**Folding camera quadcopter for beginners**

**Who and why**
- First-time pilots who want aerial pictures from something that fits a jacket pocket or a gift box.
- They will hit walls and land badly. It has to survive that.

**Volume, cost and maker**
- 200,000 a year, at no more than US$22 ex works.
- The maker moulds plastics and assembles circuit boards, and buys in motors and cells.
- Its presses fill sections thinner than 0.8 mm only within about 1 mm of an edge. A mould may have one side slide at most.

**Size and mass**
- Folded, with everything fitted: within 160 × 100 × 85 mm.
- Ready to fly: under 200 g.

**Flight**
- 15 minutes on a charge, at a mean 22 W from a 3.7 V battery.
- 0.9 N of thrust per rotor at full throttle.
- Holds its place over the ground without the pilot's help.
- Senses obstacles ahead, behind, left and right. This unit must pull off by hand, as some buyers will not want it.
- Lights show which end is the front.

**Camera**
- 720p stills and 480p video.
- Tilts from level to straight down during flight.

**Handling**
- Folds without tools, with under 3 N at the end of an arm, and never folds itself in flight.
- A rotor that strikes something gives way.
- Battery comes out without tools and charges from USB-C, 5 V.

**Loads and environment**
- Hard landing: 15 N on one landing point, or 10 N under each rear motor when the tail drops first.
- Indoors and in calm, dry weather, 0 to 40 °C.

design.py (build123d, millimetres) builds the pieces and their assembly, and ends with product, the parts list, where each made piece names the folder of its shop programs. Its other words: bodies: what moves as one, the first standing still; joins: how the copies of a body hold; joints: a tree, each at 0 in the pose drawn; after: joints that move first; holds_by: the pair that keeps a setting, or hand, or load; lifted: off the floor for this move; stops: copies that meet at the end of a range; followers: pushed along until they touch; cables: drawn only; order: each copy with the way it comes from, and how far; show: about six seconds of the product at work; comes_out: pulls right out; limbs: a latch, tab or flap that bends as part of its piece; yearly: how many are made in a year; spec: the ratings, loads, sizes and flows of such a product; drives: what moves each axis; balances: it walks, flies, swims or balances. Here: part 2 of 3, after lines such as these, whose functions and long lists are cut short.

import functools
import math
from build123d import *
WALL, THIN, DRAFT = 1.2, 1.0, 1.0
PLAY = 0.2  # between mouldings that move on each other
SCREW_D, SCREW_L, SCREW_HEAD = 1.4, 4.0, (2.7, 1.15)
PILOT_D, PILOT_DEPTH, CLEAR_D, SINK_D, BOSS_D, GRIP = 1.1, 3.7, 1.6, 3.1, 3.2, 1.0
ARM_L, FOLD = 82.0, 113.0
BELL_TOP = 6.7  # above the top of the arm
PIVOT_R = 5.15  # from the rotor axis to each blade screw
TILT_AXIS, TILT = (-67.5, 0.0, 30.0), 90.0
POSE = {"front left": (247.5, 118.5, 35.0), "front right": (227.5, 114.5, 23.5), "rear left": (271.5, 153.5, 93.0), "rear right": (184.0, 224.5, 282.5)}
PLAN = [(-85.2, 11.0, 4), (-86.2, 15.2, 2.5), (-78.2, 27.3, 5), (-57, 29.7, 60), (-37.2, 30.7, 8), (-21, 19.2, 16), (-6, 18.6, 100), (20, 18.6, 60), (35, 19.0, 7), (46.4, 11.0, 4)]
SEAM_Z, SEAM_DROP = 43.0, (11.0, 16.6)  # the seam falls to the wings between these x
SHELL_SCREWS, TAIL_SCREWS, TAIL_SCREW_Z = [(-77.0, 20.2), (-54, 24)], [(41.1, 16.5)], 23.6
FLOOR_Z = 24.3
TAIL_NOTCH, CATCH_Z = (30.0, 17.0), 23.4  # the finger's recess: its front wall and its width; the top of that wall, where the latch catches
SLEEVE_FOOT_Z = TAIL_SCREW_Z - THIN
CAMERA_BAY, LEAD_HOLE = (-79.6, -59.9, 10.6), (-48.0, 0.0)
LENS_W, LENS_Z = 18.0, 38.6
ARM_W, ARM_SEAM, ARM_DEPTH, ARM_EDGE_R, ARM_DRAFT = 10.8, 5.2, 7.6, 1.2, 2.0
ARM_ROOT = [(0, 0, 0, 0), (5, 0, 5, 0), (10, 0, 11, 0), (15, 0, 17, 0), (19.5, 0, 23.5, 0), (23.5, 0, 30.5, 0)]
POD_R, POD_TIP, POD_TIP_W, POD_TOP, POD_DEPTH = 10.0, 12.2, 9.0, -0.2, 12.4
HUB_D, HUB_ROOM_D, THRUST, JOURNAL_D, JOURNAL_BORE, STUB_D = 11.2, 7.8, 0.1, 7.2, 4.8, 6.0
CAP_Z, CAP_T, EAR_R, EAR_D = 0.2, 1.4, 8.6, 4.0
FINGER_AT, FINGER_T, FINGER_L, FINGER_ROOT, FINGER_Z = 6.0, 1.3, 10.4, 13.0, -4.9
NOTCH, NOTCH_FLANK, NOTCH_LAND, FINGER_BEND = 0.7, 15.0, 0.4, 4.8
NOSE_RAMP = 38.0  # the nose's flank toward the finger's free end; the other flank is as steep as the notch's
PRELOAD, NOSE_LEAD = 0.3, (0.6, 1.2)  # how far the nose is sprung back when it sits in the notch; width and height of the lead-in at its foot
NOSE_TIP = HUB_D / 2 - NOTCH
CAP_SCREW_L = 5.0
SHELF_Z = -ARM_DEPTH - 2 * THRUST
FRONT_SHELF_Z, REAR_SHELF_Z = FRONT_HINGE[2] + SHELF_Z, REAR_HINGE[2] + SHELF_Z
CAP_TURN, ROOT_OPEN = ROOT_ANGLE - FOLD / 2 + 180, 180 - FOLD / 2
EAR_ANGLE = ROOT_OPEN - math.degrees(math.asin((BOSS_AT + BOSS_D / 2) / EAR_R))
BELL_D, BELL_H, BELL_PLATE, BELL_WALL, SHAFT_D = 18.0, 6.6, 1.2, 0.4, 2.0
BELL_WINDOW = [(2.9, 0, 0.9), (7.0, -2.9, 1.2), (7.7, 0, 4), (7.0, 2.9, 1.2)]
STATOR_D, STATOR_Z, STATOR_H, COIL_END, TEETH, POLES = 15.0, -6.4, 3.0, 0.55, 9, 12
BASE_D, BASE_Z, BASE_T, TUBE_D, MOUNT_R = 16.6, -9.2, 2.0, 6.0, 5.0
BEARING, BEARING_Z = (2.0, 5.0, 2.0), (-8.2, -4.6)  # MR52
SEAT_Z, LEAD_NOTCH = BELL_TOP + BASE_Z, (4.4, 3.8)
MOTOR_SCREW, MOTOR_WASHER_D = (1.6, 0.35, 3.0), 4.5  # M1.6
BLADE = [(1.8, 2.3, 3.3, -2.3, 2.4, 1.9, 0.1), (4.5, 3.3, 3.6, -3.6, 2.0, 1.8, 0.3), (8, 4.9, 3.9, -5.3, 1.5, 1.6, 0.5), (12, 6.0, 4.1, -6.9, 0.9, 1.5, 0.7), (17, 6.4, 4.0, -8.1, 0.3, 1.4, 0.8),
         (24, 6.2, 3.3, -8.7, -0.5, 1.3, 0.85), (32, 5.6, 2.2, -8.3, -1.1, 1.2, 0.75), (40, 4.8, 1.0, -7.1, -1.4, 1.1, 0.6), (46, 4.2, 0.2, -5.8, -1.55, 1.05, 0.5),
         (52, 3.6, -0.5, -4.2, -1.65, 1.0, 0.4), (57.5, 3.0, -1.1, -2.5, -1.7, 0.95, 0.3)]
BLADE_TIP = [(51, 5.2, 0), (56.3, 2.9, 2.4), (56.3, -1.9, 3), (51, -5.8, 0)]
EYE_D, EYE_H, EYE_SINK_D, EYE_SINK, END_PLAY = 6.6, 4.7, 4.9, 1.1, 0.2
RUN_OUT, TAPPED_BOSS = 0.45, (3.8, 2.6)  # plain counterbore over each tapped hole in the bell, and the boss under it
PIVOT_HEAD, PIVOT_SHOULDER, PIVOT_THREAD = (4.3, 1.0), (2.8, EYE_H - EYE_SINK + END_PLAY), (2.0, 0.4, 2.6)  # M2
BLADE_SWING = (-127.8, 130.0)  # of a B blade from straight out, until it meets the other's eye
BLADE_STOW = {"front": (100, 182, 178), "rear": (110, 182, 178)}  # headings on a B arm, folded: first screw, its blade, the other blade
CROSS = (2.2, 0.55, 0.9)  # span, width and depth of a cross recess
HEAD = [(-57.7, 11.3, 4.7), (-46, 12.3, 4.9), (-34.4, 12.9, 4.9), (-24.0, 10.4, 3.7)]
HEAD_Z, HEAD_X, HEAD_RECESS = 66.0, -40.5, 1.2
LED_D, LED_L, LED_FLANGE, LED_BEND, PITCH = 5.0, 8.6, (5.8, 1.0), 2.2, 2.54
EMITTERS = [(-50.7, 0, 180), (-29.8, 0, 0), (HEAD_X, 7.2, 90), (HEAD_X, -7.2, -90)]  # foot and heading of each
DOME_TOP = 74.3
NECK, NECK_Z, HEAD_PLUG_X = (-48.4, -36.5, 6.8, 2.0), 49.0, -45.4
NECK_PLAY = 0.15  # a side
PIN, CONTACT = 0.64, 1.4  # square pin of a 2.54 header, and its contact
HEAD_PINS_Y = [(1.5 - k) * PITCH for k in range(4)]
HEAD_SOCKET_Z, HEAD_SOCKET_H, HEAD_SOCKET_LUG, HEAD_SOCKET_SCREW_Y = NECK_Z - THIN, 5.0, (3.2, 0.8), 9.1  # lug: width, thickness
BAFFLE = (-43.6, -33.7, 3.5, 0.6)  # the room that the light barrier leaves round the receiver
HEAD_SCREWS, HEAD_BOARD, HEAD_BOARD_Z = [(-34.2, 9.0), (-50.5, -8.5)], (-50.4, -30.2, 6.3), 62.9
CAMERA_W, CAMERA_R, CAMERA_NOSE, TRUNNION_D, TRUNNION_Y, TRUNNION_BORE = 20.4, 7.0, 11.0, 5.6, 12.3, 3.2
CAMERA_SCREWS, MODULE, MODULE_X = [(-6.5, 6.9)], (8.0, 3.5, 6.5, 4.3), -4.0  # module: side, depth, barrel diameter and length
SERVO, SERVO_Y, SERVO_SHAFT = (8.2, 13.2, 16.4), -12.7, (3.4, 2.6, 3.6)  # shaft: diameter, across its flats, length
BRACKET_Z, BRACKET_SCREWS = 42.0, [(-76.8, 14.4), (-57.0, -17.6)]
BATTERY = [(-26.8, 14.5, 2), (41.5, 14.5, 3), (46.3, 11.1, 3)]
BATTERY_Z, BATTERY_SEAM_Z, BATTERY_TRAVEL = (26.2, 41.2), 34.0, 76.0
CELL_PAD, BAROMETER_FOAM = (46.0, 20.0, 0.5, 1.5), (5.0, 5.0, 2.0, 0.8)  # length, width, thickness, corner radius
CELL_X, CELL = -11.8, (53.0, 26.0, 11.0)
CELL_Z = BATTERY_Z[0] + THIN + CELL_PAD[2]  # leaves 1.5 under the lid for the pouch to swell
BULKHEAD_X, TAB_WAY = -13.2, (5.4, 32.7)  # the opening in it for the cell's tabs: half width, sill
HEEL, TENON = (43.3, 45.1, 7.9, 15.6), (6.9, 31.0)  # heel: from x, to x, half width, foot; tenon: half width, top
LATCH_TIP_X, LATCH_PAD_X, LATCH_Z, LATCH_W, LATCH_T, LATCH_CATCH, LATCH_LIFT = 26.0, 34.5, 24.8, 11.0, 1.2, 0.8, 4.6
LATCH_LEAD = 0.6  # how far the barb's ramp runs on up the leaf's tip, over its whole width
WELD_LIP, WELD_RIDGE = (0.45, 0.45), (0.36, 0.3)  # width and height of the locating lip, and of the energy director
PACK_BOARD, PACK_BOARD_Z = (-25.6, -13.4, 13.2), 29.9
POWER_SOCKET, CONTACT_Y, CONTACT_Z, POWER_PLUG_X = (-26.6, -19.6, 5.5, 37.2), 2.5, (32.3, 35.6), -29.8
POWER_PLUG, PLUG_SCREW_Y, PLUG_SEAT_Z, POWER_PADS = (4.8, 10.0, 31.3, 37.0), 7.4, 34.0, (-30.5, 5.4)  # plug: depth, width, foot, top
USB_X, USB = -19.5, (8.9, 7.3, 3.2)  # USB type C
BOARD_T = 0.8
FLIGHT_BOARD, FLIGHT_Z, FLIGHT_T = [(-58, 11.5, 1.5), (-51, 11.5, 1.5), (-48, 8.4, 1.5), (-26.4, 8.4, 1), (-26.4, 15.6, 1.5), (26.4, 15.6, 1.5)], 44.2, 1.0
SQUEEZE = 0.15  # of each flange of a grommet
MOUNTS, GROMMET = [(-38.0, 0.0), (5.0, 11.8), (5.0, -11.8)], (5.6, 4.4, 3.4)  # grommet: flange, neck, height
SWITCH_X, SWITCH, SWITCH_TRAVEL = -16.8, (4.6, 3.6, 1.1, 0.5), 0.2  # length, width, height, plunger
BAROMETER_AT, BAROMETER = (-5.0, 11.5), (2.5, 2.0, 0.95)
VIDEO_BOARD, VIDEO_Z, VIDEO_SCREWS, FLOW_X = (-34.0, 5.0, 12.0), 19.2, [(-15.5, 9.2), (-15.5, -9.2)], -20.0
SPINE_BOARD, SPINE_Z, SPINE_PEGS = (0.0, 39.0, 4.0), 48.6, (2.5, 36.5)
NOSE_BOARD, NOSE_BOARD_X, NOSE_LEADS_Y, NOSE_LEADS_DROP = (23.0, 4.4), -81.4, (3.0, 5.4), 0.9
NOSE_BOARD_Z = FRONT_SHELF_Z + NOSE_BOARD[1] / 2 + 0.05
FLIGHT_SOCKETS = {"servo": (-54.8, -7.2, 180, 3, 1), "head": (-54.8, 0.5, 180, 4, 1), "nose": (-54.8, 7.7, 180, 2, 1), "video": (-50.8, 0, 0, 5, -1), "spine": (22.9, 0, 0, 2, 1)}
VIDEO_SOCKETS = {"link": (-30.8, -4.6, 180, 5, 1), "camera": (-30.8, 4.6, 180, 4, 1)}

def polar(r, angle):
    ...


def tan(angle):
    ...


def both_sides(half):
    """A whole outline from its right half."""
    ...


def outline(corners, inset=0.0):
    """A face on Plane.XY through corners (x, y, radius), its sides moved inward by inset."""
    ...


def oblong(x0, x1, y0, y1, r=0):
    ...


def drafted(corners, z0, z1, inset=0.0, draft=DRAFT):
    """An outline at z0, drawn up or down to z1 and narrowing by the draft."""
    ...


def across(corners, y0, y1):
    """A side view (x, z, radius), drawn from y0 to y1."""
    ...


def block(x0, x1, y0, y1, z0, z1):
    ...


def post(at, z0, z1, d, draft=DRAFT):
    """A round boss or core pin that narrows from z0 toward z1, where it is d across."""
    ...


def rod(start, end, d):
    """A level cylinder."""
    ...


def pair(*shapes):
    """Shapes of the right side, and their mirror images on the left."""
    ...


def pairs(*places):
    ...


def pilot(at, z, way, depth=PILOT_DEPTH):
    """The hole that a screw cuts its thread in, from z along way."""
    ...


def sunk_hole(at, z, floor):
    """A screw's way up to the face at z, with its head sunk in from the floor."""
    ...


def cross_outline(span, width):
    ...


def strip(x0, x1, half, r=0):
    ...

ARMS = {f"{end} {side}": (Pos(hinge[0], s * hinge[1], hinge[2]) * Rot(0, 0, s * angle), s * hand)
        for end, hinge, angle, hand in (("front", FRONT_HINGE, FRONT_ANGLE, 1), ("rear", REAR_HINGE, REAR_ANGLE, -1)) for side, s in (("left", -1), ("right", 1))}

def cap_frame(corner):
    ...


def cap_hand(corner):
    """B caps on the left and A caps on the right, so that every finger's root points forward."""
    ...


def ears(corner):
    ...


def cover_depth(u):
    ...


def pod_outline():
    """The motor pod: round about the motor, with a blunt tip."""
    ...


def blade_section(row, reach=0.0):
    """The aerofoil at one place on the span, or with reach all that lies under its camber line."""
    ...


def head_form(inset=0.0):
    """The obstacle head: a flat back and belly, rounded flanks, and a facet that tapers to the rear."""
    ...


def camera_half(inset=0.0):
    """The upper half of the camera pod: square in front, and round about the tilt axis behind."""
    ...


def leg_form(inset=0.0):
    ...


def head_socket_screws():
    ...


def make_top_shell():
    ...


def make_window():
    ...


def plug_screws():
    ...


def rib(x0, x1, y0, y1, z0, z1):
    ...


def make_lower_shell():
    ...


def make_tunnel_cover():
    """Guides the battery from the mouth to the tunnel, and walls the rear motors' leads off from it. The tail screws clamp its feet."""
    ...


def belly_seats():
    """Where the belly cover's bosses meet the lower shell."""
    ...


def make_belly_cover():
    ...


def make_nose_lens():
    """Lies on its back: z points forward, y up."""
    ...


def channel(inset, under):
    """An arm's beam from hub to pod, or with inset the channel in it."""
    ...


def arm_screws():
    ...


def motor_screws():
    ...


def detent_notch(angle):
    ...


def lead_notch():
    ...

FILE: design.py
@functools.cache
def make_arm_b():
    boss_z = -ARM_SEAM + 0.1
    with BuildPart() as arm:
        add(channel(0, False))
        add(post((0, 0), -ARM_SEAM, THRUST, HUB_D - 0.1, 0.6))
        add(post((0, 0), 0, CAP_Z + CAP_T, JOURNAL_D, 0))
        chamfer(arm.edges().group_by(Axis.Z)[-1], 0.3)
        pod = drafted(pod_outline(), -ARM_SEAM, POD_TOP, 0, ARM_DRAFT)
        add(pod.chamfer(0.5, None, pod.faces().sort_by(Axis.Z)[-1].edges()))
        # inside: the leads' channel and bore, the motor's seat, screw bosses and the two detent notches
        add(channel(THIN, False) & block(2, 100, -20, 20, -20, 20), mode=Mode.SUBTRACT)
        add([post((0, 0), -ARM_SEAM - 0.5, -1.1, HUB_ROOM_D), drafted(pod_outline(), -ARM_SEAM - 0.5, SEAT_Z - WALL, THIN + 0.1)], mode=Mode.SUBTRACT)
        add([post((0, 0), -2, 3, JOURNAL_BORE, 0), post((ARM_L, 0), 1, SEAT_Z, BASE_D + PLAY), lead_notch()], mode=Mode.SUBTRACT)
        add([post(at, SEAT_Z + 0.1, SEAT_Z - 2, 1.8, 0) for at in motor_screws()], mode=Mode.SUBTRACT)
        add([post(at, -1.1 if at[0] > ARM_ROOT[-1][0] else -0.5, boss_z, BOSS_D) for at in arm_screws()])
        add([pilot(at, boss_z, 1) for at in arm_screws()], mode=Mode.SUBTRACT)
        add([detent_notch(CAP_TURN), detent_notch(CAP_TURN + FOLD)], mode=Mode.SUBTRACT)
    return arm.part


def make_arm_a():
    with BuildPart() as arm:
        add(mirror(make_arm_b(), Plane.XZ, mode=Mode.PRIVATE))
    return arm.part


def cover_rooms(leg, less=0.0):
    """The hollows in a cover's hub, stub, pod and leg."""
    floor = -ARM_DEPTH + THIN - less
    rooms = [post((0, 0), -4, floor, HUB_ROOM_D - 2.1 + 2 * less), post((0, 0), floor + 0.1, SHELF_Z - 0.2 - less, STUB_D - 2.2 + 2 * less),
             drafted(pod_outline(), -4, -POD_DEPTH + THIN - less, 2 * THIN + 0.15 - less)]
    return [*rooms, leg_form(THIN + 0.2 - less)] if leg else rooms


def cover_screw_holes():
    return [sunk_hole(at, 0.1 - ARM_SEAM, -cover_depth(at[0])) for at in arm_screws()]


@functools.cache
def arm_cover(leg):
    floor, boss_z = -ARM_DEPTH + THIN, -ARM_SEAM + 0.1
    with BuildPart() as cover:
        add(channel(0, True))
        add(post((0, 0), -ARM_SEAM, -ARM_DEPTH - THRUST, HUB_D - 0.1))
        add(post((0, 0), -ARM_DEPTH, SHELF_Z - WALL, STUB_D, 0))
        chamfer(cover.edges().group_by(Axis.Z)[0], 0.3)
        pod = drafted(pod_outline(), -ARM_SEAM, -POD_DEPTH, 0, ARM_DRAFT)
        add(pod.fillet(1.4, pod.faces().sort_by(Axis.Z)[0].edges()))
        if leg:
            form = leg_form()
            add(form.fillet(1.5, form.faces().sort_by(Axis.Z)[0].edges()))
        # inside: spigots at hub and pod locate the cover in the arm
        add(channel(THIN, True) & block(3, 72, -20, 20, -20, 20), mode=Mode.SUBTRACT)
        add([post((0, 0), floor - 0.3, -ARM_SEAM + 0.8, HUB_ROOM_D - 0.1, 0), drafted(pod_outline(), -ARM_SEAM - 0.1, -ARM_SEAM + 0.8, THIN + PLAY)])
        add(cover_rooms(leg), mode=Mode.SUBTRACT)
        add([post(at, THIN / 2 - cover_depth(at[0]), boss_z, SINK_D + 2 * THIN) for at in arm_screws()])
        add(cover_screw_holes(), mode=Mode.SUBTRACT)
    return cover.part


def make_front_cover_b():
    return arm_cover(True)


def make_rear_cover_b():
    return arm_cover(False)


def make_front_cover_a():
    with BuildPart() as cover:
        add(mirror(arm_cover(True), Plane.XZ, mode=Mode.PRIVATE))
    return cover.part


def make_rear_cover_a():
    with BuildPart() as cover:
        add(mirror(arm_cover(False), Plane.XZ, mode=Mode.PRIVATE))
    return cover.part


@functools.cache
def make_hinge_cap_b():
    """The disc that retains an arm and bears its journal; the nose of its spring finger clicks into the hub's notches.
    The finger bends 0.7 under 4 N, at under 1 % of strain. A hub that turns toward its root draws the nose in, and meets the ramp;
    one that turns away pushes the nose out, and meets the steep flank. So the arm clicks out alike both ways, greased at about 0.05 N m."""
    ear_x, ear_y = polar(EAR_R, EAR_ANGLE)
    back, tip, top, gap = FINGER_AT + FINGER_T, NOSE_TIP, CAP_Z + CAP_T, FINGER_AT - NOSE_TIP + PLAY
    heel = FINGER_AT - gap - 1.0
    slit = [(tip - PLAY, -4), (back, -4), (back, FINGER_L), (tip - PLAY, FINGER_L, gap / 2 - 0.05)]
    seat_x, seat_y = HUB_D / 2 - 0.1 - PRELOAD, NOTCH_LAND + 0.03 + (NOTCH - 0.1) * tan(NOTCH_FLANK)  # where the notch's rim bears on the nose
    ramp = [(x, -seat_y - (x - seat_x) * tan(NOSE_RAMP)) for x in (FINGER_AT, tip)]
    steep = [(x, seat_y + (x - seat_x) * tan(NOTCH_FLANK)) for x in (tip, FINGER_AT)]
    with BuildPart() as cap:
        with BuildSketch(Plane.XY.offset(CAP_Z)):
            Circle(HUB_D / 2 - 0.2)
            for side in (1, -1):
                with Locations((ear_x * 0.7, side * ear_y * 0.7)):
                    SlotCenterToCenter(EAR_R * 0.6, EAR_D, rotation=side * EAR_ANGLE)
            add(outline([(0, 3), (back - 0.2, 2), (back - 0.2, FINGER_ROOT), (heel, FINGER_ROOT), (ear_x - EAR_D / 2, FINGER_L, 1.8)]))
            add(outline(slit), mode=Mode.SUBTRACT)
            Circle((JOURNAL_D + PLAY) / 2, mode=Mode.SUBTRACT)
            with Locations((ear_x, ear_y), (ear_x, -ear_y)):
                Circle(CLEAR_D / 2, mode=Mode.SUBTRACT)
        extrude(amount=CAP_T)
        chamfer(cap.faces().sort_by(Axis.Z)[0].inner_wires().sort_by(SortBy.LENGTH)[-1].edges(), 0.3)
        finger = [(FINGER_AT, -1.3), (back, -1.3), (back, FINGER_ROOT), (heel, FINGER_ROOT), (heel, FINGER_L), (FINGER_AT, FINGER_L, gap / 2)]
        add(drafted(finger, top, FINGER_Z, -0.06, 0.6))
        nose = drafted([(FINGER_AT + 0.3, ramp[0][1]), *ramp, *steep, (FINGER_AT + 0.3, steep[1][1])], 0, FINGER_Z, 0, 0.6)
        add(nose.cut(across([(tip, FINGER_Z + NOSE_LEAD[1]), (tip + 2 * NOSE_LEAD[0], FINGER_Z - NOSE_LEAD[1]), (tip, FINGER_Z - NOSE_LEAD[1])], -2, 2)))
    return cap.part


def make_hinge_cap_a():
    with BuildPart() as cap:
        add(mirror(make_hinge_cap_b(), Plane.XZ, mode=Mode.PRIVATE))
    return cap.part


# ---------------------------------------------------------------- rotors
@functools.cache
def make_blade_b():
    """Turns anticlockwise, seen from above."""
    with BuildPart() as blade:
        add(Solid.make_loft([blade_section(row) for row in BLADE]))
        add(drafted([(-5, 12), (BLADE_TIP[0][0], 12), *BLADE_TIP, (BLADE_TIP[-1][0], -12), (-5, -12)], -5, 8, 0, 0), mode=Mode.INTERSECT)
        with BuildSketch():
            Circle(EYE_D / 2)
        extrude(amount=EYE_H)
        with Locations((0, 0, EYE_H)):
            CounterBoreHole((PIVOT_SHOULDER[0] + PLAY) / 2, EYE_SINK_D / 2, EYE_SINK)
        fillet(blade.edges().filter_by(GeomType.CIRCLE).group_by(Axis.Z)[-1].sort_by(SortBy.RADIUS)[-1], 0.3)
    return blade.part


def make_blade_a():
    """Turns clockwise."""
    with BuildPart() as blade:
        add(mirror(make_blade_b(), Plane.XZ, mode=Mode.PRIVATE))
    return blade.part


def make_blade_screw():
    """M2 shoulder screw; z = 0 where the shoulder bears on the bell."""
    (head_d, head_h), (shoulder_d, shoulder_h), (d, _, length) = PIVOT_HEAD, PIVOT_SHOULDER, PIVOT_THREAD
    top = shoulder_h + head_h
    with BuildPart() as screw:
        with BuildSketch(Plane.XZ):
            Polygon((0, -length), (d / 2 - 0.25, -length), (d / 2, 0.25 - length), (d / 2, 0), (shoulder_d / 2, 0), (shoulder_d / 2, shoulder_h), (head_d / 2, shoulder_h),
                    (head_d / 2, top - 0.25), (head_d / 2 - 0.25, top), (0, top), align=None)
        revolve(axis=Axis.Z)
        with BuildSketch(Plane.XY.offset(top)):
            Polygon(*cross_outline(*CROSS[:2]), align=None)
        extrude(amount=-CROSS[2], mode=Mode.SUBTRACT)
    return screw.part


def make_motor_bell():
    with BuildPart() as bell:
        with BuildSketch(Plane.XZ):
            r, bore = BELL_D / 2, BELL_D / 2 - BELL_WALL
            Polygon((0, 0.15), (SHAFT_D / 2, 0.15), (SHAFT_D / 2, 0), (r - 0.6, 0), (r, -0.6), (r, -BELL_H), (bore, -BELL_H), (bore, -BELL_PLATE), (1.5, -BELL_PLATE), (1.5, BEARING_Z[1] + BEARING[2] + 0.05),
                    (SHAFT_D / 2, BEARING_Z[1] + BEARING[2] + 0.05), (SHAFT_D / 2, BEARING_Z[0] - 0.05), (0.75, BEARING_Z[0] - 0.05), (0.75, BEARING_Z[0] - 0.5), (SHAFT_D / 2, BEARING_Z[0] - 0.5),
                    (SHAFT_D / 2, BASE_Z + 0.15), (0, BASE_Z + 0.15), align=None)
        revolve(axis=Axis.Z)
        with BuildSketch(), PolarLocations(0, 4, 45):
            add(outline(BELL_WINDOW))
        extrude(amount=-BELL_PLATE, mode=Mode.SUBTRACT)
        with GridLocations(2 * PIVOT_R, 0, 2, 1):
            Cylinder(TAPPED_BOSS[0] / 2, TAPPED_BOSS[1], align=(Align.CENTER, Align.CENTER, Align.MAX))
            CounterBoreHole(PIVOT_THREAD[0] / 2, PIVOT_THREAD[0] / 2 + 0.05, RUN_OUT, TAPPED_BOSS[1])
    return bell.part


def make_motor_magnets():
    """Twelve poles, bonded into the bell."""
    bore = BELL_D / 2 - BELL_WALL
    with BuildPart() as magnets:
        with BuildSketch(Plane.XY.offset(STATOR_Z - 0.2)):
            Circle(bore)
            Circle(STATOR_D / 2 + 0.2, mode=Mode.SUBTRACT)
            with PolarLocations(STATOR_D / 2, POLES):
                Rectangle(1.6, 0.7, mode=Mode.SUBTRACT)
        extrude(amount=STATOR_H + 0.4)
    return magnets.part


def make_motor_clip():
    with BuildPart() as clip:
        with BuildSketch(Plane.XY.offset(BEARING_Z[0] - 0.47)):
            Circle(1.7)
            Circle(0.75, mode=Mode.SUBTRACT)
            Rectangle(3, 1.2, align=(Align.MIN, Align.CENTER), mode=Mode.SUBTRACT)
        extrude(amount=0.4)
    return clip.part


def make_motor_base():
    with BuildPart() as base:
        with BuildSketch(Plane.XZ):
            seat, low, high = BEARING[1] / 2, BEARING_Z[0] + BEARING[2], BEARING_Z[1]
            Polygon((seat, BASE_Z), (BASE_D / 2, BASE_Z), (BASE_D / 2, BASE_Z + BASE_T), (TUBE_D / 2, BASE_Z + BASE_T), (TUBE_D / 2, high + BEARING[2]), (seat, high + BEARING[2]),
                    (seat, high), (seat - 0.4, high), (seat - 0.4, low), (seat, low), align=None)
        revolve(axis=Axis.Z)
        with BuildSketch(Plane.XY.offset(BASE_Z)):
            with PolarLocations(MOUNT_R, 3):
                Circle(0.8)  # M1.6
            with Locations((-LEAD_NOTCH[0], 0)):
                Rectangle(6, LEAD_NOTCH[1], align=(Align.MAX, Align.CENTER))
        extrude(amount=BASE_T, mode=Mode.SUBTRACT)
    return base.part


def make_motor_stator():
    with BuildPart() as stator:
        with BuildSketch(Plane.XY.offset(STATOR_Z)):
            Circle(STATOR_D / 2)
            Circle(STATOR_D / 2 - 0.7, mode=Mode.SUBTRACT)
            with PolarLocations(STATOR_D / 2, TEETH, 180 / TEETH):
                Rectangle(3, 1.0, mode=Mode.SUBTRACT)
            with PolarLocations(5.1, TEETH):
                Rectangle(3.8, 1.2)
            Circle(TUBE_D / 2 + 0.7)
            Circle(TUBE_D / 2, mode=Mode.SUBTRACT)
        extrude(amount=STATOR_H)
    return stator.part


def make_motor_winding():
    """Nine coils, linked by their crossovers."""
    with BuildPart() as winding:
        for k in range(TEETH):
            tooth = Plane.YZ.rotated((0, 0, 360 * k / TEETH))
            turns = lambda r, w: (tooth.offset(r) * outline(oblong(-w / 2, w / 2, STATOR_Z - COIL_END, STATOR_Z + STATOR_H + COIL_END, 0.9))).outer_wire()
            coil = Solid.make_loft([turns(3.75, 2.5), turns(6.5, 3.7)], ruled=True)
            add(coil.cut(Solid.extrude(tooth * outline(oblong(-0.6, 0.6, STATOR_Z, STATOR_Z + STATOR_H)), tooth.z_dir * 8)))
        with BuildSketch(Plane.XY.offset(STATOR_Z - COIL_END - 0.05)):
            Circle(4.3)
            Circle(3.5, mode=Mode.SUBTRACT)
        extrude(amount=0.5)
    return winding.part


def make_motor_bearing():
    with BuildPart() as bearing:
        Cylinder(BEARING[1] / 2, BEARING[2], align=(Align.CENTER, Align.CENTER, Align.MIN))
        Hole(BEARING[0] / 2)
    return bearing.part


# ---------------------------------------------------------------- obstacle head
def emitter_frames():
    return [Pos(x, y, HEAD_Z) * Rot(0, 0, heading) for x, y, heading in EMITTERS]


def emitter_holes():
    return [frame * rod((LED_FLANGE[1], 0, 0), (LED_L + 1, 0, 0), LED_D + 0.1) for frame in emitter_frames()]


def head_half(side):
    """The shell above (1) or below (-1) the seam, with a recessed wall at each end and half a hole for each emitter."""
    (x0, *_), (x1, *_) = HEAD[0], HEAD[-1]
    walls = [rib(x, x + THIN, -20, 20, HEAD_Z + side * 6, HEAD_Z) for x in (x0 + HEAD_RECESS, x1 - HEAD_RECESS - THIN)]
    return head_form().cut(head_form(WALL).cut(*walls), *emitter_holes()) & block(-70, -10, -20, 20, HEAD_Z, HEAD_Z + side * 10)


@functools.cache
def make_head_top():
    with BuildPart() as top:
        add(head_half(1))
        add([post(at, HEAD_Z + 6, HEAD_Z, BOSS_D) & head_form(THIN / 2) for at in HEAD_SCREWS])
        add([pilot(at, HEAD_Z, 1).cut(block(-70, -10, -20, 20, HEAD_Z + 3.3, 80)) for at in HEAD_SCREWS], mode=Mode.SUBTRACT)
        # a light barrier down to the board keeps the emitters' glow from the receiver
        foot, high = HEAD_BOARD_Z + BOARD_T, 7.5
        barrier = drafted(strip(*BAFFLE), foot + high, foot, -THIN - high * tan(0.6), 0.6).cut(drafted(strip(*BAFFLE), foot, foot + high, 0, 0.6))
        add(barrier & head_form(THIN / 2))
        add(post((HEAD_X, 0), HEAD_Z + 2, DOME_TOP, LED_D + PLAY, 0), mode=Mode.SUBTRACT)
    return top.part


@functools.cache
def make_head_base():
    x0, x1, half = HEAD_BOARD
    with BuildPart() as base:
        add(head_half(-1))
        # the neck that guides it in the top shell, ledges for the board, and sunk screws
        neck = drafted(strip(*NECK), HEAD_Z - 4.3, NECK_Z, NECK_PLAY - (HEAD_Z - 4.3 - NECK_Z) * tan(DRAFT))
        add(neck.chamfer(0.4, None, neck.faces().sort_by(Axis.Z)[0].edges()))
        add([drafted(strip(*NECK), HEAD_Z - 3, NECK_Z + THIN, THIN - 0.15 + NECK_PLAY), head_plug_slot()], mode=Mode.SUBTRACT)
        add([rib(x, x + THIN, -half + 2, half - 2, HEAD_Z - 4.3, HEAD_BOARD_Z) for x in (x0 + 0.2, -35.2)])
        add([post(at, HEAD_Z - 6, HEAD_Z, SINK_D + 2 * THIN) & head_form(THIN / 2) for at in HEAD_SCREWS])
        add([sunk_hole(at, HEAD_Z, HEAD_Z - 5) for at in HEAD_SCREWS], mode=Mode.SUBTRACT)
    return base.part


def head_plug_slot():
    return drafted(strip(HEAD_PLUG_X - 1.6, HEAD_PLUG_X + 1.6, 2 * PITCH + 0.35, 0.3), NECK_Z + THIN + 0.1, NECK_Z - 0.1, 0, 0)


def make_emitter():
    """5 mm infrared LED along +x, its leads bent down to the board."""
    with BuildPart() as led:
        with BuildSketch():
            with BuildLine():
                r = LED_D / 2
                Polyline((LED_L - r, r), (LED_FLANGE[1], r), (LED_FLANGE[1], LED_FLANGE[0] / 2), (0, LED_FLANGE[0] / 2), (0, 0), (LED_L, 0))
                RadiusArc((LED_L, 0), (LED_L - r, r), -r)
            make_face()
        revolve(axis=Axis.X)
        add(pair(block(0.1, -LED_BEND, PITCH / 2 - 0.25, PITCH / 2 + 0.25, -0.25, 0.25), block(-LED_BEND - 0.25, -LED_BEND + 0.25, PITCH / 2 - 0.25, PITCH / 2 + 0.25, 0.25, HEAD_BOARD_Z + BOARD_T - HEAD_Z)))
    return led.part


def make_receiver():
    """Domed infrared receiver; z = 0 on the board."""
    top, r = DOME_TOP - HEAD_BOARD_Z - BOARD_T, LED_D / 2
    with BuildPart() as receiver:
        with BuildSketch(Plane.XZ):
            with BuildLine():
                Polyline((r, top - r), (r, top - 4.6), (3, top - 4.6), (3, top - 6.6), (0, top - 6.6), (0, top))
                RadiusArc((0, top), (r, top - r), r)
            make_face()
        revolve(axis=Axis.Z)
        with BuildSketch():
            with GridLocations(0, PITCH, 1, 3):
                Rectangle(0.5, 0.5)
        extrude(amount=top - 6.5)
    return receiver.part


def make_head_plug():
    """Four-pin stacking header, 2.54 pitch; z = 0 under the board."""
    with BuildPart() as plug:
        Box(PITCH, 4 * PITCH, HEAD_BOARD_Z - HEAD_SOCKET_Z - HEAD_SOCKET_H - 0.3, align=(Align.CENTER, Align.CENTER, Align.MAX))
        with BuildSketch():
            with GridLocations(0, PITCH, 1, 4):
                Rectangle(PIN, PIN)
        extrude(amount=NECK_Z - HEAD_BOARD_Z, mode=Mode.SUBTRACT)
    return plug.part


def make_head_pin():
    with BuildPart() as pin:
        add(block(-PIN / 2, PIN / 2, -PIN / 2, PIN / 2, NECK_Z + 0.2 - HEAD_BOARD_Z, 0))
        chamfer(pin.edges().group_by(Axis.Z)[0], 0.2)
    return pin.part


def make_head_socket():
    """Panel socket on a lead; z = 0 on its lugs."""
    width, thickness = HEAD_SOCKET_LUG
    with BuildPart() as socket:
        with BuildSketch():
            SlotCenterToCenter(2 * HEAD_SOCKET_SCREW_Y, width, rotation=90)
            with GridLocations(0, 2 * HEAD_SOCKET_SCREW_Y, 1, 2):
                Circle(CLEAR_D / 2, mode=Mode.SUBTRACT)
        extrude(amount=-thickness)
        Box(PITCH, 4 * PITCH, HEAD_SOCKET_H, align=(Align.CENTER, Align.CENTER, Align.MIN))
        chamfer(socket.edges().group_by(Axis.Z)[-1], 0.3)
        with BuildSketch(Plane.XY.offset(HEAD_SOCKET_H)):
            with GridLocations(0, PITCH, 1, 4):
                Rectangle(CONTACT, CONTACT)
        extrude(amount=-HEAD_SOCKET_H, mode=Mode.SUBTRACT)
    return socket.part


def make_head_contact():
    with BuildPart() as contact:
        with BuildSketch():
            Rectangle(CONTACT, CONTACT)
            Rectangle(PIN, PIN, mode=Mode.SUBTRACT)
        extrude(amount=HEAD_SOCKET_H - 0.5)
    return contact.part


# ---------------------------------------------------------------- camera
def camera_bores():
    """For the lens, for the lead through the right trunnion, and for the servo's flatted shaft in the left one."""
    shaft_d, flats, _ = SERVO_SHAFT
    drive = rod((0, -8, 0), (0, -14, 0), shaft_d + 0.06) & block(-flats / 2 - 0.03, flats / 2 + 0.03, -20, 0, -5, 5)
    return [rod((-14, 0, 0), (-6, 0, 0), MODULE[2] + PLAY), rod((0, 8, 0), (0, 14, 0), TRUNNION_BORE), drive]

def camera_shell():
    """Above the seam: the wall, half of each trunnion and of the lens's bezel, and ribs that hold the module."""
    side, depth, barrel, _ = MODULE
    with BuildPart() as half:
        add(camera_half())
        add(camera_half(THIN), mode=Mode.SUBTRACT)
        inner = CAMERA_W / 2 - THIN + 0.3
        rounds = [*pair(rod((0, inner, 0), (0, TRUNNION_Y, 0), TRUNNION_D)), rod((-CAMERA_NOSE - 0.8, 0, 0), (0.7 - CAMERA_NOSE, 0, 0), barrel + 2.4)]
        add([solid & block(-30, 30, -30, 30, 0, 20) for solid in rounds])
        add(pair(rib(-CAMERA_NOSE + 0.7, MODULE_X + 1.2, 2, 3, CAMERA_R - 0.5, 1.6)))
        add([block(MODULE_X + 0.05, MODULE_X - depth - 0.05, -5, 5, -1, side / 2 + 0.05), *camera_bores()], mode=Mode.SUBTRACT)
    return half.part


@functools.cache
def make_camera_top():
    with BuildPart() as top:
        add(camera_shell())
        add([post(at, CAMERA_R - 0.6, 0, BOSS_D) for at in pairs(*CAMERA_SCREWS)])
        add(pair(*(rib(x - 1.1, x + 1.1, y, CAMERA_W / 2 - 0.9, CAMERA_R - 0.8, 0) for x, y in CAMERA_SCREWS)))
        add([pilot(at, 0, 1) for at in pairs(*CAMERA_SCREWS)], mode=Mode.SUBTRACT)
    return top.part


@functools.cache
def make_camera_base():
    with BuildPart() as base:
        add(mirror(camera_shell(), Plane.XY, mode=Mode.PRIVATE))
        add([post(at, 0.6 - CAMERA_R, 0, SINK_D + 2 * THIN) for at in pairs(*CAMERA_SCREWS)])
        add([sunk_hole(at, 0, -CAMERA_R) for at in pairs(*CAMERA_SCREWS)], mode=Mode.SUBTRACT)
    return base.part


@functools.cache
def make_camera_bracket():
    """Roofs the camera's bay, closes the trunnions' slots, and holds down the servo and the nose light."""
    x0, x1, half = CAMERA_BAY
    x, _, z = TILT_AXIS
    r = TRUNNION_D / 2 + PLAY / 2
    with BuildPart() as bracket:
        with BuildSketch(Plane.XY.offset(BRACKET_Z)):
            add(outline(strip(NOSE_BOARD_X - BOARD_T, x1 + 1.4, half + 1.6, 1)))
            add(outline(oblong(x - 4, -55, -20, -half, 2)))
            with Locations((BRACKET_SCREWS[0][0], BRACKET_SCREWS[0][1] - 2)):
                SlotCenterToCenter(4, EAR_D + 0.4, rotation=90)
            with Locations(*BRACKET_SCREWS):
                Circle(CLEAR_D / 2, mode=Mode.SUBTRACT)
            with Locations((NOSE_BOARD_X + 3.2, sum(NOSE_LEADS_Y) / 2)):
                RectangleRounded(3, 4.6, 1, mode=Mode.SUBTRACT)
        extrude(amount=THIN)
        skirts = [(NOSE_BOARD_X + 0.15, -half, NOSE_LEADS_Y[0] - 1.5), (NOSE_BOARD_X + 0.15, NOSE_LEADS_Y[1] + 1.5, half), (x1 + 0.2, -half, half)]
        add([rib(a, a + THIN, y0, y1, BRACKET_Z + 0.3, FRONT_SHELF_Z + 0.1) for a, y0, y1 in skirts])
        add(pair(rib(x - r + 0.2, x + r - 0.2, half + 0.35, half + 1.35, BRACKET_Z + 0.3, z + 1.4)))
        add(rod((x, -20, z), (x, 20, z), 2 * r), mode=Mode.SUBTRACT)
    return bracket.part


def make_camera_module():
    """Looks along +z from the back of its board."""
    side, depth, barrel, length = MODULE
    with BuildPart() as module:
        Box(side, side, depth, align=(Align.CENTER, Align.CENTER, Align.MIN))
        Cylinder(barrel / 2, depth + length, align=(Align.CENTER, Align.CENTER, Align.MIN))
        with Locations((0, 0, depth + length)):
            Cone(1, 2.4, 0.7, align=(Align.CENTER, Align.CENTER, Align.MAX), mode=Mode.SUBTRACT)
    return module.part


def make_servo_case():
    thick, deep, long = SERVO
    foot = FLOOR_Z + WALL - TILT_AXIS[2]
    with BuildPart() as case:
        add(block(-thick / 2, thick / 2, SERVO_Y, SERVO_Y - deep, foot, foot + long))
        fillet(case.edges().filter_by(Axis.Y), 0.8)
        add(rod((0, SERVO_Y + 1, 0), (0, SERVO_Y - 2, 0), SERVO_SHAFT[0] + 0.05), mode=Mode.SUBTRACT)
    return case.part


def make_servo_output():
    d, flats, length = SERVO_SHAFT
    with BuildPart() as shaft:
        add(rod((0, SERVO_Y - 1.95, 0), (0, SERVO_Y + length, 0), d))
        add([block(side * flats / 2, side * 3, SERVO_Y + 0.2, 0, -3, 3) for side in (1, -1)], mode=Mode.SUBTRACT)
    return shaft.part


# ---------------------------------------------------------------- battery
def battery_form(z, inset=0.0):
    way = math.copysign(1, z - BATTERY_SEAM_Z)
    form = drafted(both_sides(BATTERY), BATTERY_SEAM_Z - way * bool(inset), z - way * inset, inset)
    return form if inset else form.fillet(0.9, form.faces().sort_by(Axis.Z)[-1 if way > 0 else 0].edges())


def socket_opening(z):
    """From the seam to z: half of the opening for the power socket."""
    return drafted(strip(-30, BATTERY[0][0] + 2, POWER_SOCKET[2] + PLAY), BATTERY_SEAM_Z - math.copysign(0.5, z - BATTERY_SEAM_Z), z)


def usb_opening():
    return drafted(oblong(USB_X - USB[0] / 2 - PLAY, USB_X + USB[0] / 2 + PLAY, 12, 18), BATTERY_SEAM_Z + 1, PACK_BOARD_Z + BOARD_T - 0.1)


def weld_lip(play=0.0):
    """The inner half of the base's wall, which stands up into the lid and locates it."""
    width, high = WELD_LIP
    low, top = BATTERY_SEAM_Z - 0.3, BATTERY_SEAM_Z + high + play
    return drafted(both_sides(BATTERY), low, top, THIN - width - play, 0).cut(drafted(both_sides(BATTERY), low, top, THIN + 2 * play, 0))


def energy_director():
    """The ridge round the lid's rim that melts into the base as the horn closes the seam."""
    (width, high), middle = WELD_RIDGE, THIN / 4
    flank = lambda side: Solid.make_loft([Pos(0, 0, z) * outline(both_sides(BATTERY), middle + side * w / 2).outer_wire() for z, w in ((BATTERY_SEAM_Z, width), (BATTERY_SEAM_Z - high, 0.04))], ruled=True)
    return flank(-1).cut(flank(1), socket_opening(BATTERY_SEAM_Z + 1), usb_opening())


def tenon(play=0.0):
    """The latch's root, which is cemented into a blind pocket in the base."""
    return drafted(strip(*HEEL[:2], TENON[0]), LATCH_Z, TENON[1] + 2 * play, -play, 0.6)


@functools.cache
def make_battery_base():
    floor, bottom, wall = BATTERY_Z[0] + THIN, BATTERY_Z[0], BATTERY[0][1] - THIN
    x0, x1, half = PACK_BOARD
    with BuildPart() as base:
        add(battery_form(bottom))
        add([battery_form(bottom, THIN), socket_opening(PACK_BOARD_Z + BOARD_T - 0.1), usb_opening()], mode=Mode.SUBTRACT)
        add(weld_lip())
        add([socket_opening(BATTERY_SEAM_Z + 1.5), usb_opening()], mode=Mode.SUBTRACT)
        # ledges under the board, and a bulkhead that backs it against the plug and keeps the cell off its edge
        add(pair(*(rib(x, x + length, half - 1.2, half + 0.6, floor - 0.3, PACK_BOARD_Z) for x, length in ((x0 + 1.2, THIN), (x1 - 1.4, 2)))))
        bulkhead = rib(BULKHEAD_X, BULKHEAD_X + THIN, -20, 20, floor - 0.3, CELL_Z + CELL[2] + 0.5)
        edge = [(TAB_WAY[0], TAB_WAY[1]), (TAB_WAY[0] + 0.3, BATTERY_Z[1]), (wall - 0.6, BATTERY_Z[1]), (wall - 0.3, BATTERY_SEAM_Z - 0.4), (wall + 0.3, BATTERY_SEAM_Z - 0.4), (wall + 0.3, bottom)]
        add(bulkhead & Solid.extrude(Plane.YZ.offset(BULKHEAD_X - 1) * outline([*edge, *((-y, z) for y, z in reversed(edge))]), (3, 0, 0)))
        # the latch's socket, which is also the cell's rear stop
        add(rib(HEEL[0] - THIN, HEEL[1] + 0.5, -TENON[0] - THIN, TENON[0] + THIN, floor - 0.3, TENON[1] + WALL))
        add(tenon(0.04), mode=Mode.SUBTRACT)
    return base.part


@functools.cache
def make_battery_lid():
    top = BATTERY_Z[1]
    _, x1, half = PACK_BOARD
    with BuildPart() as lid:
        add(battery_form(top))
        add([battery_form(top, THIN), socket_opening(POWER_SOCKET[3] + 0.1)], mode=Mode.SUBTRACT)
        # ribs that back the bulkhead and keep the board on its ledges; they stop short of it, so that the horn does not shake it
        wall = BATTERY[0][1] - THIN
        add(pair(*(rib(x1 - 1.1, x1 - 0.1, half - 3, y, top - THIN + 0.3, z) for y, z in ((wall - 0.2, PACK_BOARD_Z + BOARD_T + 0.15), (wall + 0.3, BATTERY_SEAM_Z + WELD_LIP[1] + 0.1)))))
        add(weld_lip(0.05), mode=Mode.SUBTRACT)
        add(energy_director())
    return lid.part


@functools.cache
def make_battery_latch():
    """Hangs under the pack's closed floor, which is its stop. A fingertip in the tail's recess lifts the leaf by its pad, and draws the pack out by the heel."""
    x0, x1, half, foot = HEEL
    under, catch_x, barb_z = LATCH_Z - LATCH_T, TAIL_NOTCH[0] - WALL - PLAY, CATCH_Z - LATCH_CATCH
    nose_z, crest_x = under + LATCH_LEAD, catch_x - 0.5
    knee_x = LATCH_TIP_X + (crest_x - LATCH_TIP_X) * LATCH_LEAD / (nose_z - barb_z)
    with BuildPart() as latch:
        add([drafted(strip(x0, x1, half, 0.6), LATCH_Z, z, 0, 0.6) for z in (foot, BATTERY_Z[0])] + [tenon()])
        add(across([(LATCH_TIP_X, LATCH_Z), (LATCH_TIP_X, nose_z), (knee_x, under), (x0 + 0.02, under, 0.8), (x0 + 0.1, under - 1.5), (x0 + 0.5, under - 1.5), (x0 + 0.5, LATCH_Z)], -LATCH_W / 2, LATCH_W / 2))
        add(across([(knee_x, under), (crest_x, barb_z), (catch_x, barb_z), (catch_x, under)], -2.5, 2.5))
        add(across([(LATCH_PAD_X - 1.5, under), (LATCH_PAD_X - 0.6, under - 0.7), (LATCH_PAD_X + 0.6, under - 0.7), (LATCH_PAD_X + 1.5, under)], -4, 4))
    return latch.part


def make_cell():
    with BuildPart() as cell:
        Box(*CELL, align=(Align.MIN, Align.CENTER, Align.MIN))
        fillet(cell.edges().filter_by(Axis.X), 2)
    return cell.part


def foam_pad(length, width, thickness, radius):
    with BuildPart() as pad:
        with BuildSketch():
            RectangleRounded(length, width, radius)
        extrude(amount=thickness)
    return pad.part


def make_cell_pad():
    return foam_pad(*CELL_PAD)


def contact_blades(grow=0.0):
    return pair(block(POWER_PLUG_X, POWER_SOCKET[1] - 1.6 + grow, CONTACT_Y - 0.4, CONTACT_Y + 0.4, CONTACT_Z[0] - grow, CONTACT_Z[1] + grow))


def make_power_socket():
    x0, x1, half, top = POWER_SOCKET
    with BuildPart() as socket:
        add(block(x0, x1, -half, half, PACK_BOARD_Z + BOARD_T, top))
        add(contact_blades(0.6), mode=Mode.SUBTRACT)
    return socket.part


def make_power_plug():
    """Screwed to the lower shell by its lugs, and wired to the flight board."""
    deep, wide, foot, top = POWER_PLUG
    with BuildPart() as plug:
        with BuildSketch(Plane.XY.offset(PLUG_SEAT_Z)):
            with Locations((POWER_PLUG_X, 0)):
                SlotCenterToCenter(2 * PLUG_SCREW_Y, BOSS_D, rotation=90)
            with Locations(*plug_screws()):
                Circle(CLEAR_D / 2, mode=Mode.SUBTRACT)
        extrude(amount=GRIP)
        add(block(POWER_PLUG_X - deep / 2, POWER_PLUG_X + deep / 2, -wide / 2, wide / 2, foot, top))
        add(contact_blades())
    return plug.part


def make_usb_socket():
    """USB type C; the mouth faces +y at y = 0."""
    width, deep, high = USB
    with BuildPart() as socket:
        with BuildSketch(Plane.XZ), Locations((0, high / 2)):
            RectangleRounded(width, high, 1.3)
        extrude(amount=deep)
        with BuildSketch(Plane.XZ), Locations((0, high / 2)):
            RectangleRounded(8.34, 2.56, 1.1)
            Rectangle(6.7, 0.7, mode=Mode.SUBTRACT)
        extrude(amount=6.2, mode=Mode.SUBTRACT)
    return socket.part


# ---------------------------------------------------------------- boards and small parts
# Each board: outline, thickness, and holes (x, y, diameter)
BOARDS = {
    "flight": (both_sides(FLIGHT_BOARD), FLIGHT_T, [(*at, GROMMET[1]) for at in MOUNTS]),
    "video": (strip(*VIDEO_BOARD, 1.5), BOARD_T, [(*at, CLEAR_D) for at in VIDEO_SCREWS]),
    "spine": (strip(*SPINE_BOARD, 1), BOARD_T, [(x, 0, 1.6) for x in SPINE_PEGS]),
    "nose": (strip(-NOSE_BOARD[0] / 2, NOSE_BOARD[0] / 2, NOSE_BOARD[1] / 2, 0.5), BOARD_T, []),
    "head": (strip(*HEAD_BOARD, 2), BOARD_T, []),
    "pack": (strip(*PACK_BOARD, 1), BOARD_T, []),
}


def bare_board(name):
    corners, thickness, holes = BOARDS[name]
    with BuildPart() as board:
        with BuildSketch():
            add(outline(corners))
            for x, y, d in holes:
                with Locations((x, y)):
                    Circle(d / 2, mode=Mode.SUBTRACT)
        extrude(amount=thickness)
    return board.part


def make_flight_board():
    return bare_board("flight")


def make_video_board():
    return bare_board("video")


def make_spine_board():
    return bare_board("spine")


def make_nose_board():
    return bare_board("nose")


def make_head_board():
    return bare_board("head")


def make_pack_board():
    return bare_board("pack")


def make_grommet():
    flange, neck, high = GROMMET
    low = FLIGHT_Z - SEAM_Z
    with BuildPart() as grommet:
        with BuildSketch(Plane.XZ):
            Polygon((BOSS_D / 2, -SQUEEZE), (flange / 2, -SQUEEZE), (flange / 2, low), (neck / 2, low), (neck / 2, low + FLIGHT_T), (flange / 2, low + FLIGHT_T), (flange / 2, high + SQUEEZE), (BOSS_D / 2, high + SQUEEZE), align=None)
        revolve(axis=Axis.Z)
    return grommet.part


def make_barometer_foam():
    """Open-cell foam that keeps draughts and light off the barometer."""
    return foam_pad(*BAROMETER_FOAM)


def make_power_switch():
    length, width, high, _ = SWITCH
    with BuildPart() as switch:
        Box(length, width, high, align=(Align.CENTER, Align.CENTER, Align.MIN))
        with Locations((0, 0, high)):
            Hole(0.92, 0.5 + SWITCH_TRAVEL)
    return switch.part


def make_switch_plunger():
    with BuildPart() as plunger:
        with Locations((0, 0, SWITCH[2] - 0.5)):
            Cylinder(0.9, SWITCH[3] + 0.5, align=(Align.CENTER, Align.CENTER, Align.MIN))
    return plunger.part


def make_barometer():
    with BuildPart() as barometer:
        Box(*BAROMETER, align=(Align.CENTER, Align.CENTER, Align.MIN))
    return barometer.part


def sh_connector(ways):
    """JST SH side-entry socket with its plug home; the mouth faces +x."""
    with BuildPart() as connector:
        add(block(-1.7, 2.55, -ways / 2 - 1, ways / 2 + 1, 0, 2.9))
        add(block(2.5, 4.3, -ways / 2 - 0.5, ways / 2 + 0.5, 0.4, 2.5))
    return connector.part


def make_connector_2():
    return sh_connector(2)


def make_connector_3():
    return sh_connector(3)


def make_connector_4():
    return sh_connector(4)


def make_connector_5():
    return sh_connector(5)


def screw(d, length, head_d, head_h, point, washer=0.0):
    """A cross-recessed pan head screw; z = 0 under its head."""
    with BuildPart() as body:
        with BuildSketch(Plane.XZ):
            collar = [(washer / 2, 0), (washer / 2, 0.3), (head_d / 2, 0.3)] if washer else [(head_d / 2, 0)]
            Polygon((0, -length), (max(d / 2 - point / 2, 0.15), -length), (d / 2, point - length), (d / 2, 0), *collar, (head_d / 2, head_h * 0.6), (head_d * 0.34, head_h), (0, head_h), align=None)
        revolve(axis=Axis.Z)
        with BuildSketch(Plane.XY.offset(head_h)):
            Polygon(*cross_outline(head_d * 0.55, 0.35), align=None)
        extrude(amount=-head_h * 0.6, mode=Mode.SUBTRACT)
    return body.part


def make_screw():
    return screw(SCREW_D, SCREW_L, *SCREW_HEAD, 1.1)


def make_cap_screw():
    return screw(SCREW_D, CAP_SCREW_L, *SCREW_HEAD, 1.1)


def make_board_screw():
    return screw(SCREW_D, SCREW_L - GRIP, *SCREW_HEAD, 0.6, 4.8)


def make_motor_screw():
    d, _, length = MOTOR_SCREW
    return screw(d, length, 3.2, 1.3, 0.2, MOTOR_WASHER_D)


# ---------------------------------------------------------------- places
UP, DOWN = Rot(180, 0, 0), Rot(0, 0, 0)  # the way a screw is driven
A_CORNERS, B_CORNERS = (["front left", "rear right"], ["front right", "rear left"])
CAMERA = Pos(TILT_AXIS)


def motor_frame(corner):
    return ARMS[corner][0] * Pos(ARM_L, 0, BELL_TOP)


def rotor_frame(corner):
    return Pos(motor_frame(corner).position) * Rot(0, 0, POSE[corner][0])


def blade_frame(corner, k):
    return Pos((rotor_frame(corner) * Pos(PIVOT_R * (1 - 2 * k), 0, 0)).position) * Rot(0, 0, POSE[corner][1 + k])


def socket_frame(socket, z, thickness):
    x, y, heading, _, side = socket
    return Pos(x, y, z + thickness * (side > 0)) * Rot(0, 0, heading) * (DOWN if side > 0 else UP)


if __name__ == "__main__":
    arm_a, arm_b, cap_a, cap_b, blade_a, blade_b = make_arm_a(), make_arm_b(), make_hinge_cap_a(), make_hinge_cap_b(), make_blade_a(), make_blade_b()
    base, stator, winding, bearing, bell, magnets, clip = make_motor_base(), make_motor_stator(), make_motor_winding(), make_motor_bearing(), make_motor_bell(), make_motor_magnets(), make_motor_clip()
    small, cap_screw, board_screw, motor_screw, blade_screw, grommet, emitter = make_screw(), make_cap_screw(), make_board_screw(), make_motor_screw(), make_blade_screw(), make_grommet(), make_emitter()
    two_way, four_way, five_way, pin, contact, module = make_connector_2(), make_connector_4(), make_connector_5(), make_head_pin(), make_head_contact(), make_camera_module()
    board_top = FLIGHT_Z + FLIGHT_T
    assembly = Compound(children=[
        Pos() * make_lower_shell(),  # Lower shell-1
        Pos() * make_top_shell(),  # Top shell-1
        Pos() * make_belly_cover(),  # Belly cover-1
        Pos() * make_tunnel_cover(),  # Tunnel cover-1
        Pos() * make_window(),  # Window-1
        Plane((PLAN[0][0], 0, (SEAM_Z + LENS_Z) / 2), x_dir=(0, -1, 0), z_dir=(-1, 0, 0)).location * make_nose_lens(),  # Nose lens-1
        *[Pos(*at, SEAM_Z - GRIP) * UP * small for at in pairs(*SHELL_SCREWS)],  # Shell screw
        *[Pos(*at, SLEEVE_FOOT_Z - GRIP) * UP * cap_screw for at in pairs(*TAIL_SCREWS)],  # Tail screw
        *[Pos(*at, z - GRIP) * UP * small for at, z in belly_seats()],  # Belly screw
        *[ARMS[c][0] * arm_a for c in A_CORNERS],  # Arm A
        *[ARMS[c][0] * arm_b for c in B_CORNERS],  # Arm B
        ARMS["front left"][0] * make_front_cover_a(),  # Front cover A-1
        ARMS["front right"][0] * make_front_cover_b(),  # Front cover B-1
        ARMS["rear right"][0] * make_rear_cover_a(),  # Rear cover A-1
        ARMS["rear left"][0] * make_rear_cover_b(),  # Rear cover B-1
        *[frame * Pos(u, hand * v, 0.1 - ARM_SEAM - GRIP) * UP * small for frame, hand in ARMS.values() for u, v in arm_screws()],  # Arm screw
        *[cap_frame(c) * cap_a for c in ARMS if cap_hand(c) < 0],  # Hinge cap A
        *[cap_frame(c) * cap_b for c in ARMS if cap_hand(c) > 0],  # Hinge cap B
        *[Pos(*at, ARMS[c][0].position.Z + CAP_Z + CAP_T) * cap_screw for c in ARMS for at in ears(c)],  # Cap screw
        *[motor_frame(c) * base for c in ARMS],  # Motor base
        *[motor_frame(c) * stator for c in ARMS],  # Motor stator
        *[motor_frame(c) * winding for c in ARMS],  # Motor winding
        *[motor_frame(c) * Pos(0, 0, z) * bearing for c in ARMS for z in BEARING_Z],  # Motor bearing
        *[rotor_frame(c) * bell for c in ARMS],  # Motor bell
        *[rotor_frame(c) * magnets for c in ARMS],  # Motor magnets
        *[rotor_frame(c) * clip for c in ARMS],  # Motor clip
        *[frame * Pos(*at, SEAT_Z - WALL) * UP * motor_screw for frame, _ in ARMS.values() for at in motor_screws()],  # Motor screw
        *[blade_frame(c, k) * Pos(0, 0, END_PLAY / 2) * blade_a for c in A_CORNERS for k in (0, 1)],  # Blade A
        *[blade_frame(c, k) * Pos(0, 0, END_PLAY / 2) * blade_b for c in B_CORNERS for k in (0, 1)],  # Blade B
        *[blade_frame(c, k) * blade_screw for c in ARMS for k in (0, 1)],  # Blade screw
        Pos() * make_head_base(),  # Head base-1
        Pos() * make_head_top(),  # Head top-1
        Pos(0, 0, HEAD_BOARD_Z) * make_head_board(),  # Head board-1
        *[frame * emitter for frame in emitter_frames()],  # Emitter
        Pos(HEAD_X, 0, HEAD_BOARD_Z + BOARD_T) * make_receiver(),  # Receiver-1
        Pos(HEAD_PLUG_X, 0, HEAD_BOARD_Z) * make_head_plug(),  # Head plug-1
        *[Pos(HEAD_PLUG_X, y, HEAD_BOARD_Z) * pin for y in HEAD_PINS_Y],  # Head pin
        *[Pos(*at, HEAD_Z - GRIP) * UP * small for at in HEAD_SCREWS],  # Head screw
        CAMERA * make_camera_base(),  # Camera base-1
        CAMERA * make_camera_top(),  # Camera top-1
        CAMERA * Pos(MODULE_X, 0, 0) * Rot(0, -90, 0) * module,  # Camera module-1
        *[CAMERA * Pos(*at, -GRIP) * UP * small for at in pairs(*CAMERA_SCREWS)],  # Camera screw
        CAMERA * make_servo_case(),  # Servo case-1
        CAMERA * make_servo_output(),  # Servo output-1
        Pos() * make_camera_bracket(),  # Camera bracket-1
        *[Pos(*at, BRACKET_Z + THIN) * small for at in BRACKET_SCREWS],  # Bracket screw
        Pos() * make_battery_base(),  # Battery base-1
        Pos() * make_battery_lid(),  # Battery lid-1
        Pos() * make_battery_latch(),  # Battery latch-1
        Pos(CELL_X, 0, CELL_Z) * make_cell(),  # Cell-1
        Pos(CELL_X + CELL[0] / 2, 0, CELL_Z - CELL_PAD[2]) * make_cell_pad(),  # Cell pad-1
        Pos(0, 0, PACK_BOARD_Z) * make_pack_board(),  # Pack board-1
        Pos() * make_power_socket(),  # Power socket-1
        Pos(USB_X, BATTERY[0][1] - 0.2, PACK_BOARD_Z + BOARD_T) * make_usb_socket(),  # USB socket-1
        Pos(0, 0, FLIGHT_Z) * make_flight_board(),  # Flight board-1
        Pos() * make_power_plug(),  # Power plug-1
        *[Pos(*at, PLUG_SEAT_Z + GRIP) * small for at in plug_screws()],  # Plug screw
        Pos(HEAD_PLUG_X, 0, HEAD_SOCKET_Z) * make_head_socket(),  # Head socket-1
        *[Pos(HEAD_PLUG_X, y, HEAD_SOCKET_Z) * contact for y in HEAD_PINS_Y],  # Head contact
        *[Pos(*at, HEAD_SOCKET_Z - HEAD_SOCKET_LUG[1]) * UP * small for at in head_socket_screws()],  # Socket screw
        Pos(SWITCH_X, 0, board_top) * make_power_switch(),  # Power switch-1
        Pos(SWITCH_X, 0, board_top) * make_switch_plunger(),  # Switch plunger-1
        Pos(*BAROMETER_AT, board_top) * make_barometer(),  # Barometer-1
        Pos(*BAROMETER_AT, board_top + BAROMETER[2]) * make_barometer_foam(),  # Barometer foam-1
        *[Pos(*at, SEAM_Z) * grommet for at in MOUNTS],  # Grommet
        *[Pos(*at, SEAM_Z + GROMMET[2]) * board_screw for at in MOUNTS],  # Board screw
        socket_frame(FLIGHT_SOCKETS["servo"], FLIGHT_Z, FLIGHT_T) * make_connector_3(),  # Servo connector-1
        *[socket_frame(FLIGHT_SOCKETS[name], FLIGHT_Z, FLIGHT_T) * two_way for name in ("nose", "spine")],  # Light connector
        socket_frame(FLIGHT_SOCKETS["head"], FLIGHT_Z, FLIGHT_T) * four_way,  # Head connector-1
        socket_frame(FLIGHT_SOCKETS["video"], FLIGHT_Z, FLIGHT_T) * five_way,  # Link connector-1
        socket_frame(VIDEO_SOCKETS["link"], VIDEO_Z, BOARD_T) * five_way,  # Link connector-2
        socket_frame(VIDEO_SOCKETS["camera"], VIDEO_Z, BOARD_T) * four_way,  # Video connector-1
        Pos(0, 0, VIDEO_Z) * make_video_board(),  # Video board-1
        Pos(FLOW_X, 0, VIDEO_Z) * UP * module,  # Flow camera-1
        *[Pos(*at, VIDEO_Z) * UP * small for at in VIDEO_SCREWS],  # Video screw
        Pos(0, 0, SPINE_Z) * make_spine_board(),  # Spine board-1
        Plane((NOSE_BOARD_X, 0, NOSE_BOARD_Z), x_dir=(0, -1, 0), z_dir=(-1, 0, 0)).location * make_nose_board(),  # Nose board-1
    ])


# ---------------------------------------------------------------- product
def copies(name, count, group=0):
    """The names of count copies of a piece; group picks the second, third or fourth such set."""
    return [f"{name}-{group * count + k + 1}" for k in range(count)]


def corner_copies(corner):
    """The copies at one corner, by their job."""
    n, letter = list(ARMS).index(corner), "A" if corner in A_CORNERS else "B"
    m = (A_CORNERS if letter == "A" else B_CORNERS).index(corner)
    return {"arm": f"Arm {letter}-{m + 1}", "cover": f"{corner.split()[0].title()} cover {letter}-1", "cap": f"Hinge cap {'B' if cap_hand(corner) > 0 else 'A'}-{n // 2 + 1}", "blades": copies(f"Blade {letter}", 2, m),
            "fixed": [f"Motor base-{n + 1}", f"Motor stator-{n + 1}", f"Motor winding-{n + 1}", *copies("Motor bearing", 2, n)], "turning": [f"Motor bell-{n + 1}", f"Motor magnets-{n + 1}", f"Motor clip-{n + 1}"],
            "arm screws": copies("Arm screw", 3, n), "motor screws": copies("Motor screw", 3, n), "cap screws": copies("Cap screw", 2, n), "blade screws": copies("Blade screw", 2, n)}


AT = {corner: corner_copies(corner) for corner in ARMS}
BLADES = [(corner, k) for corner in ARMS for k in (0, 1)]
X, Y, Z = [1, 0, 0], [0, 1, 0], [0, 0, 1]
NEG_X, NEG_Y, NEG_Z = [-1, 0, 0], [0, -1, 0], [0, 0, -1]


def point(frame, *at):
    return [round(v, 3) for v in (frame * Pos(*at)).position]


def turn(angle):
    return round((angle + 180) % 360 - 180, 1)


def straight(corner, k):
    """How far a blade swings from where it stands to point straight out."""
    return turn(POSE[corner][0] + 180 * k - POSE[corner][1 + k])


def blade_range(corner, k):
    return sorted(straight(corner, k) + ARMS[corner][1] * swing for swing in BLADE_SWING)


def stowed(corner):
    """The rotor and its blades laid back along the arm, ready for folding."""
    frame, hand = ARMS[corner]
    screw_heading, *headings = BLADE_STOW[corner.split()[0]]
    pose = {f"{corner} rotor": turn(frame.orientation.Z + hand * screw_heading - POSE[corner][0])}
    return pose | {f"{corner} blade {k + 1}": straight(corner, k) + hand * turn(headings[k] - screw_heading - 180 * k) for k in (0, 1)}


def folded(corner):
    return -ARMS[corner][1] * FOLD


def before_folding(corner):
    """A rear arm folds first; the front leg on its side then passes behind the wing."""
    rear = corner.replace("front", "rear")
    return stowed(corner) if corner == rear else stowed(corner) | stowed(rear) | {f"{rear} fold": folded(rear)}


def finger_limb(corner):
    hand, middle, root = cap_hand(corner), FINGER_AT + FINGER_T / 2, FINGER_L - 0.8
    ends = sorted((-2 * hand, root * hand))
    return {"name": f"{corner} detent", "of": AT[corner]["cap"], "box": [[NOSE_TIP - 0.1, ends[0], FINGER_Z - 0.1], [FINGER_AT + FINGER_T + 0.5, ends[1], CAP_Z + CAP_T + 0.1]],
            "at": point(cap_frame(corner), middle, hand * root, 0), "axis": [0, 0, hand], "range": [0, FINGER_BEND]}
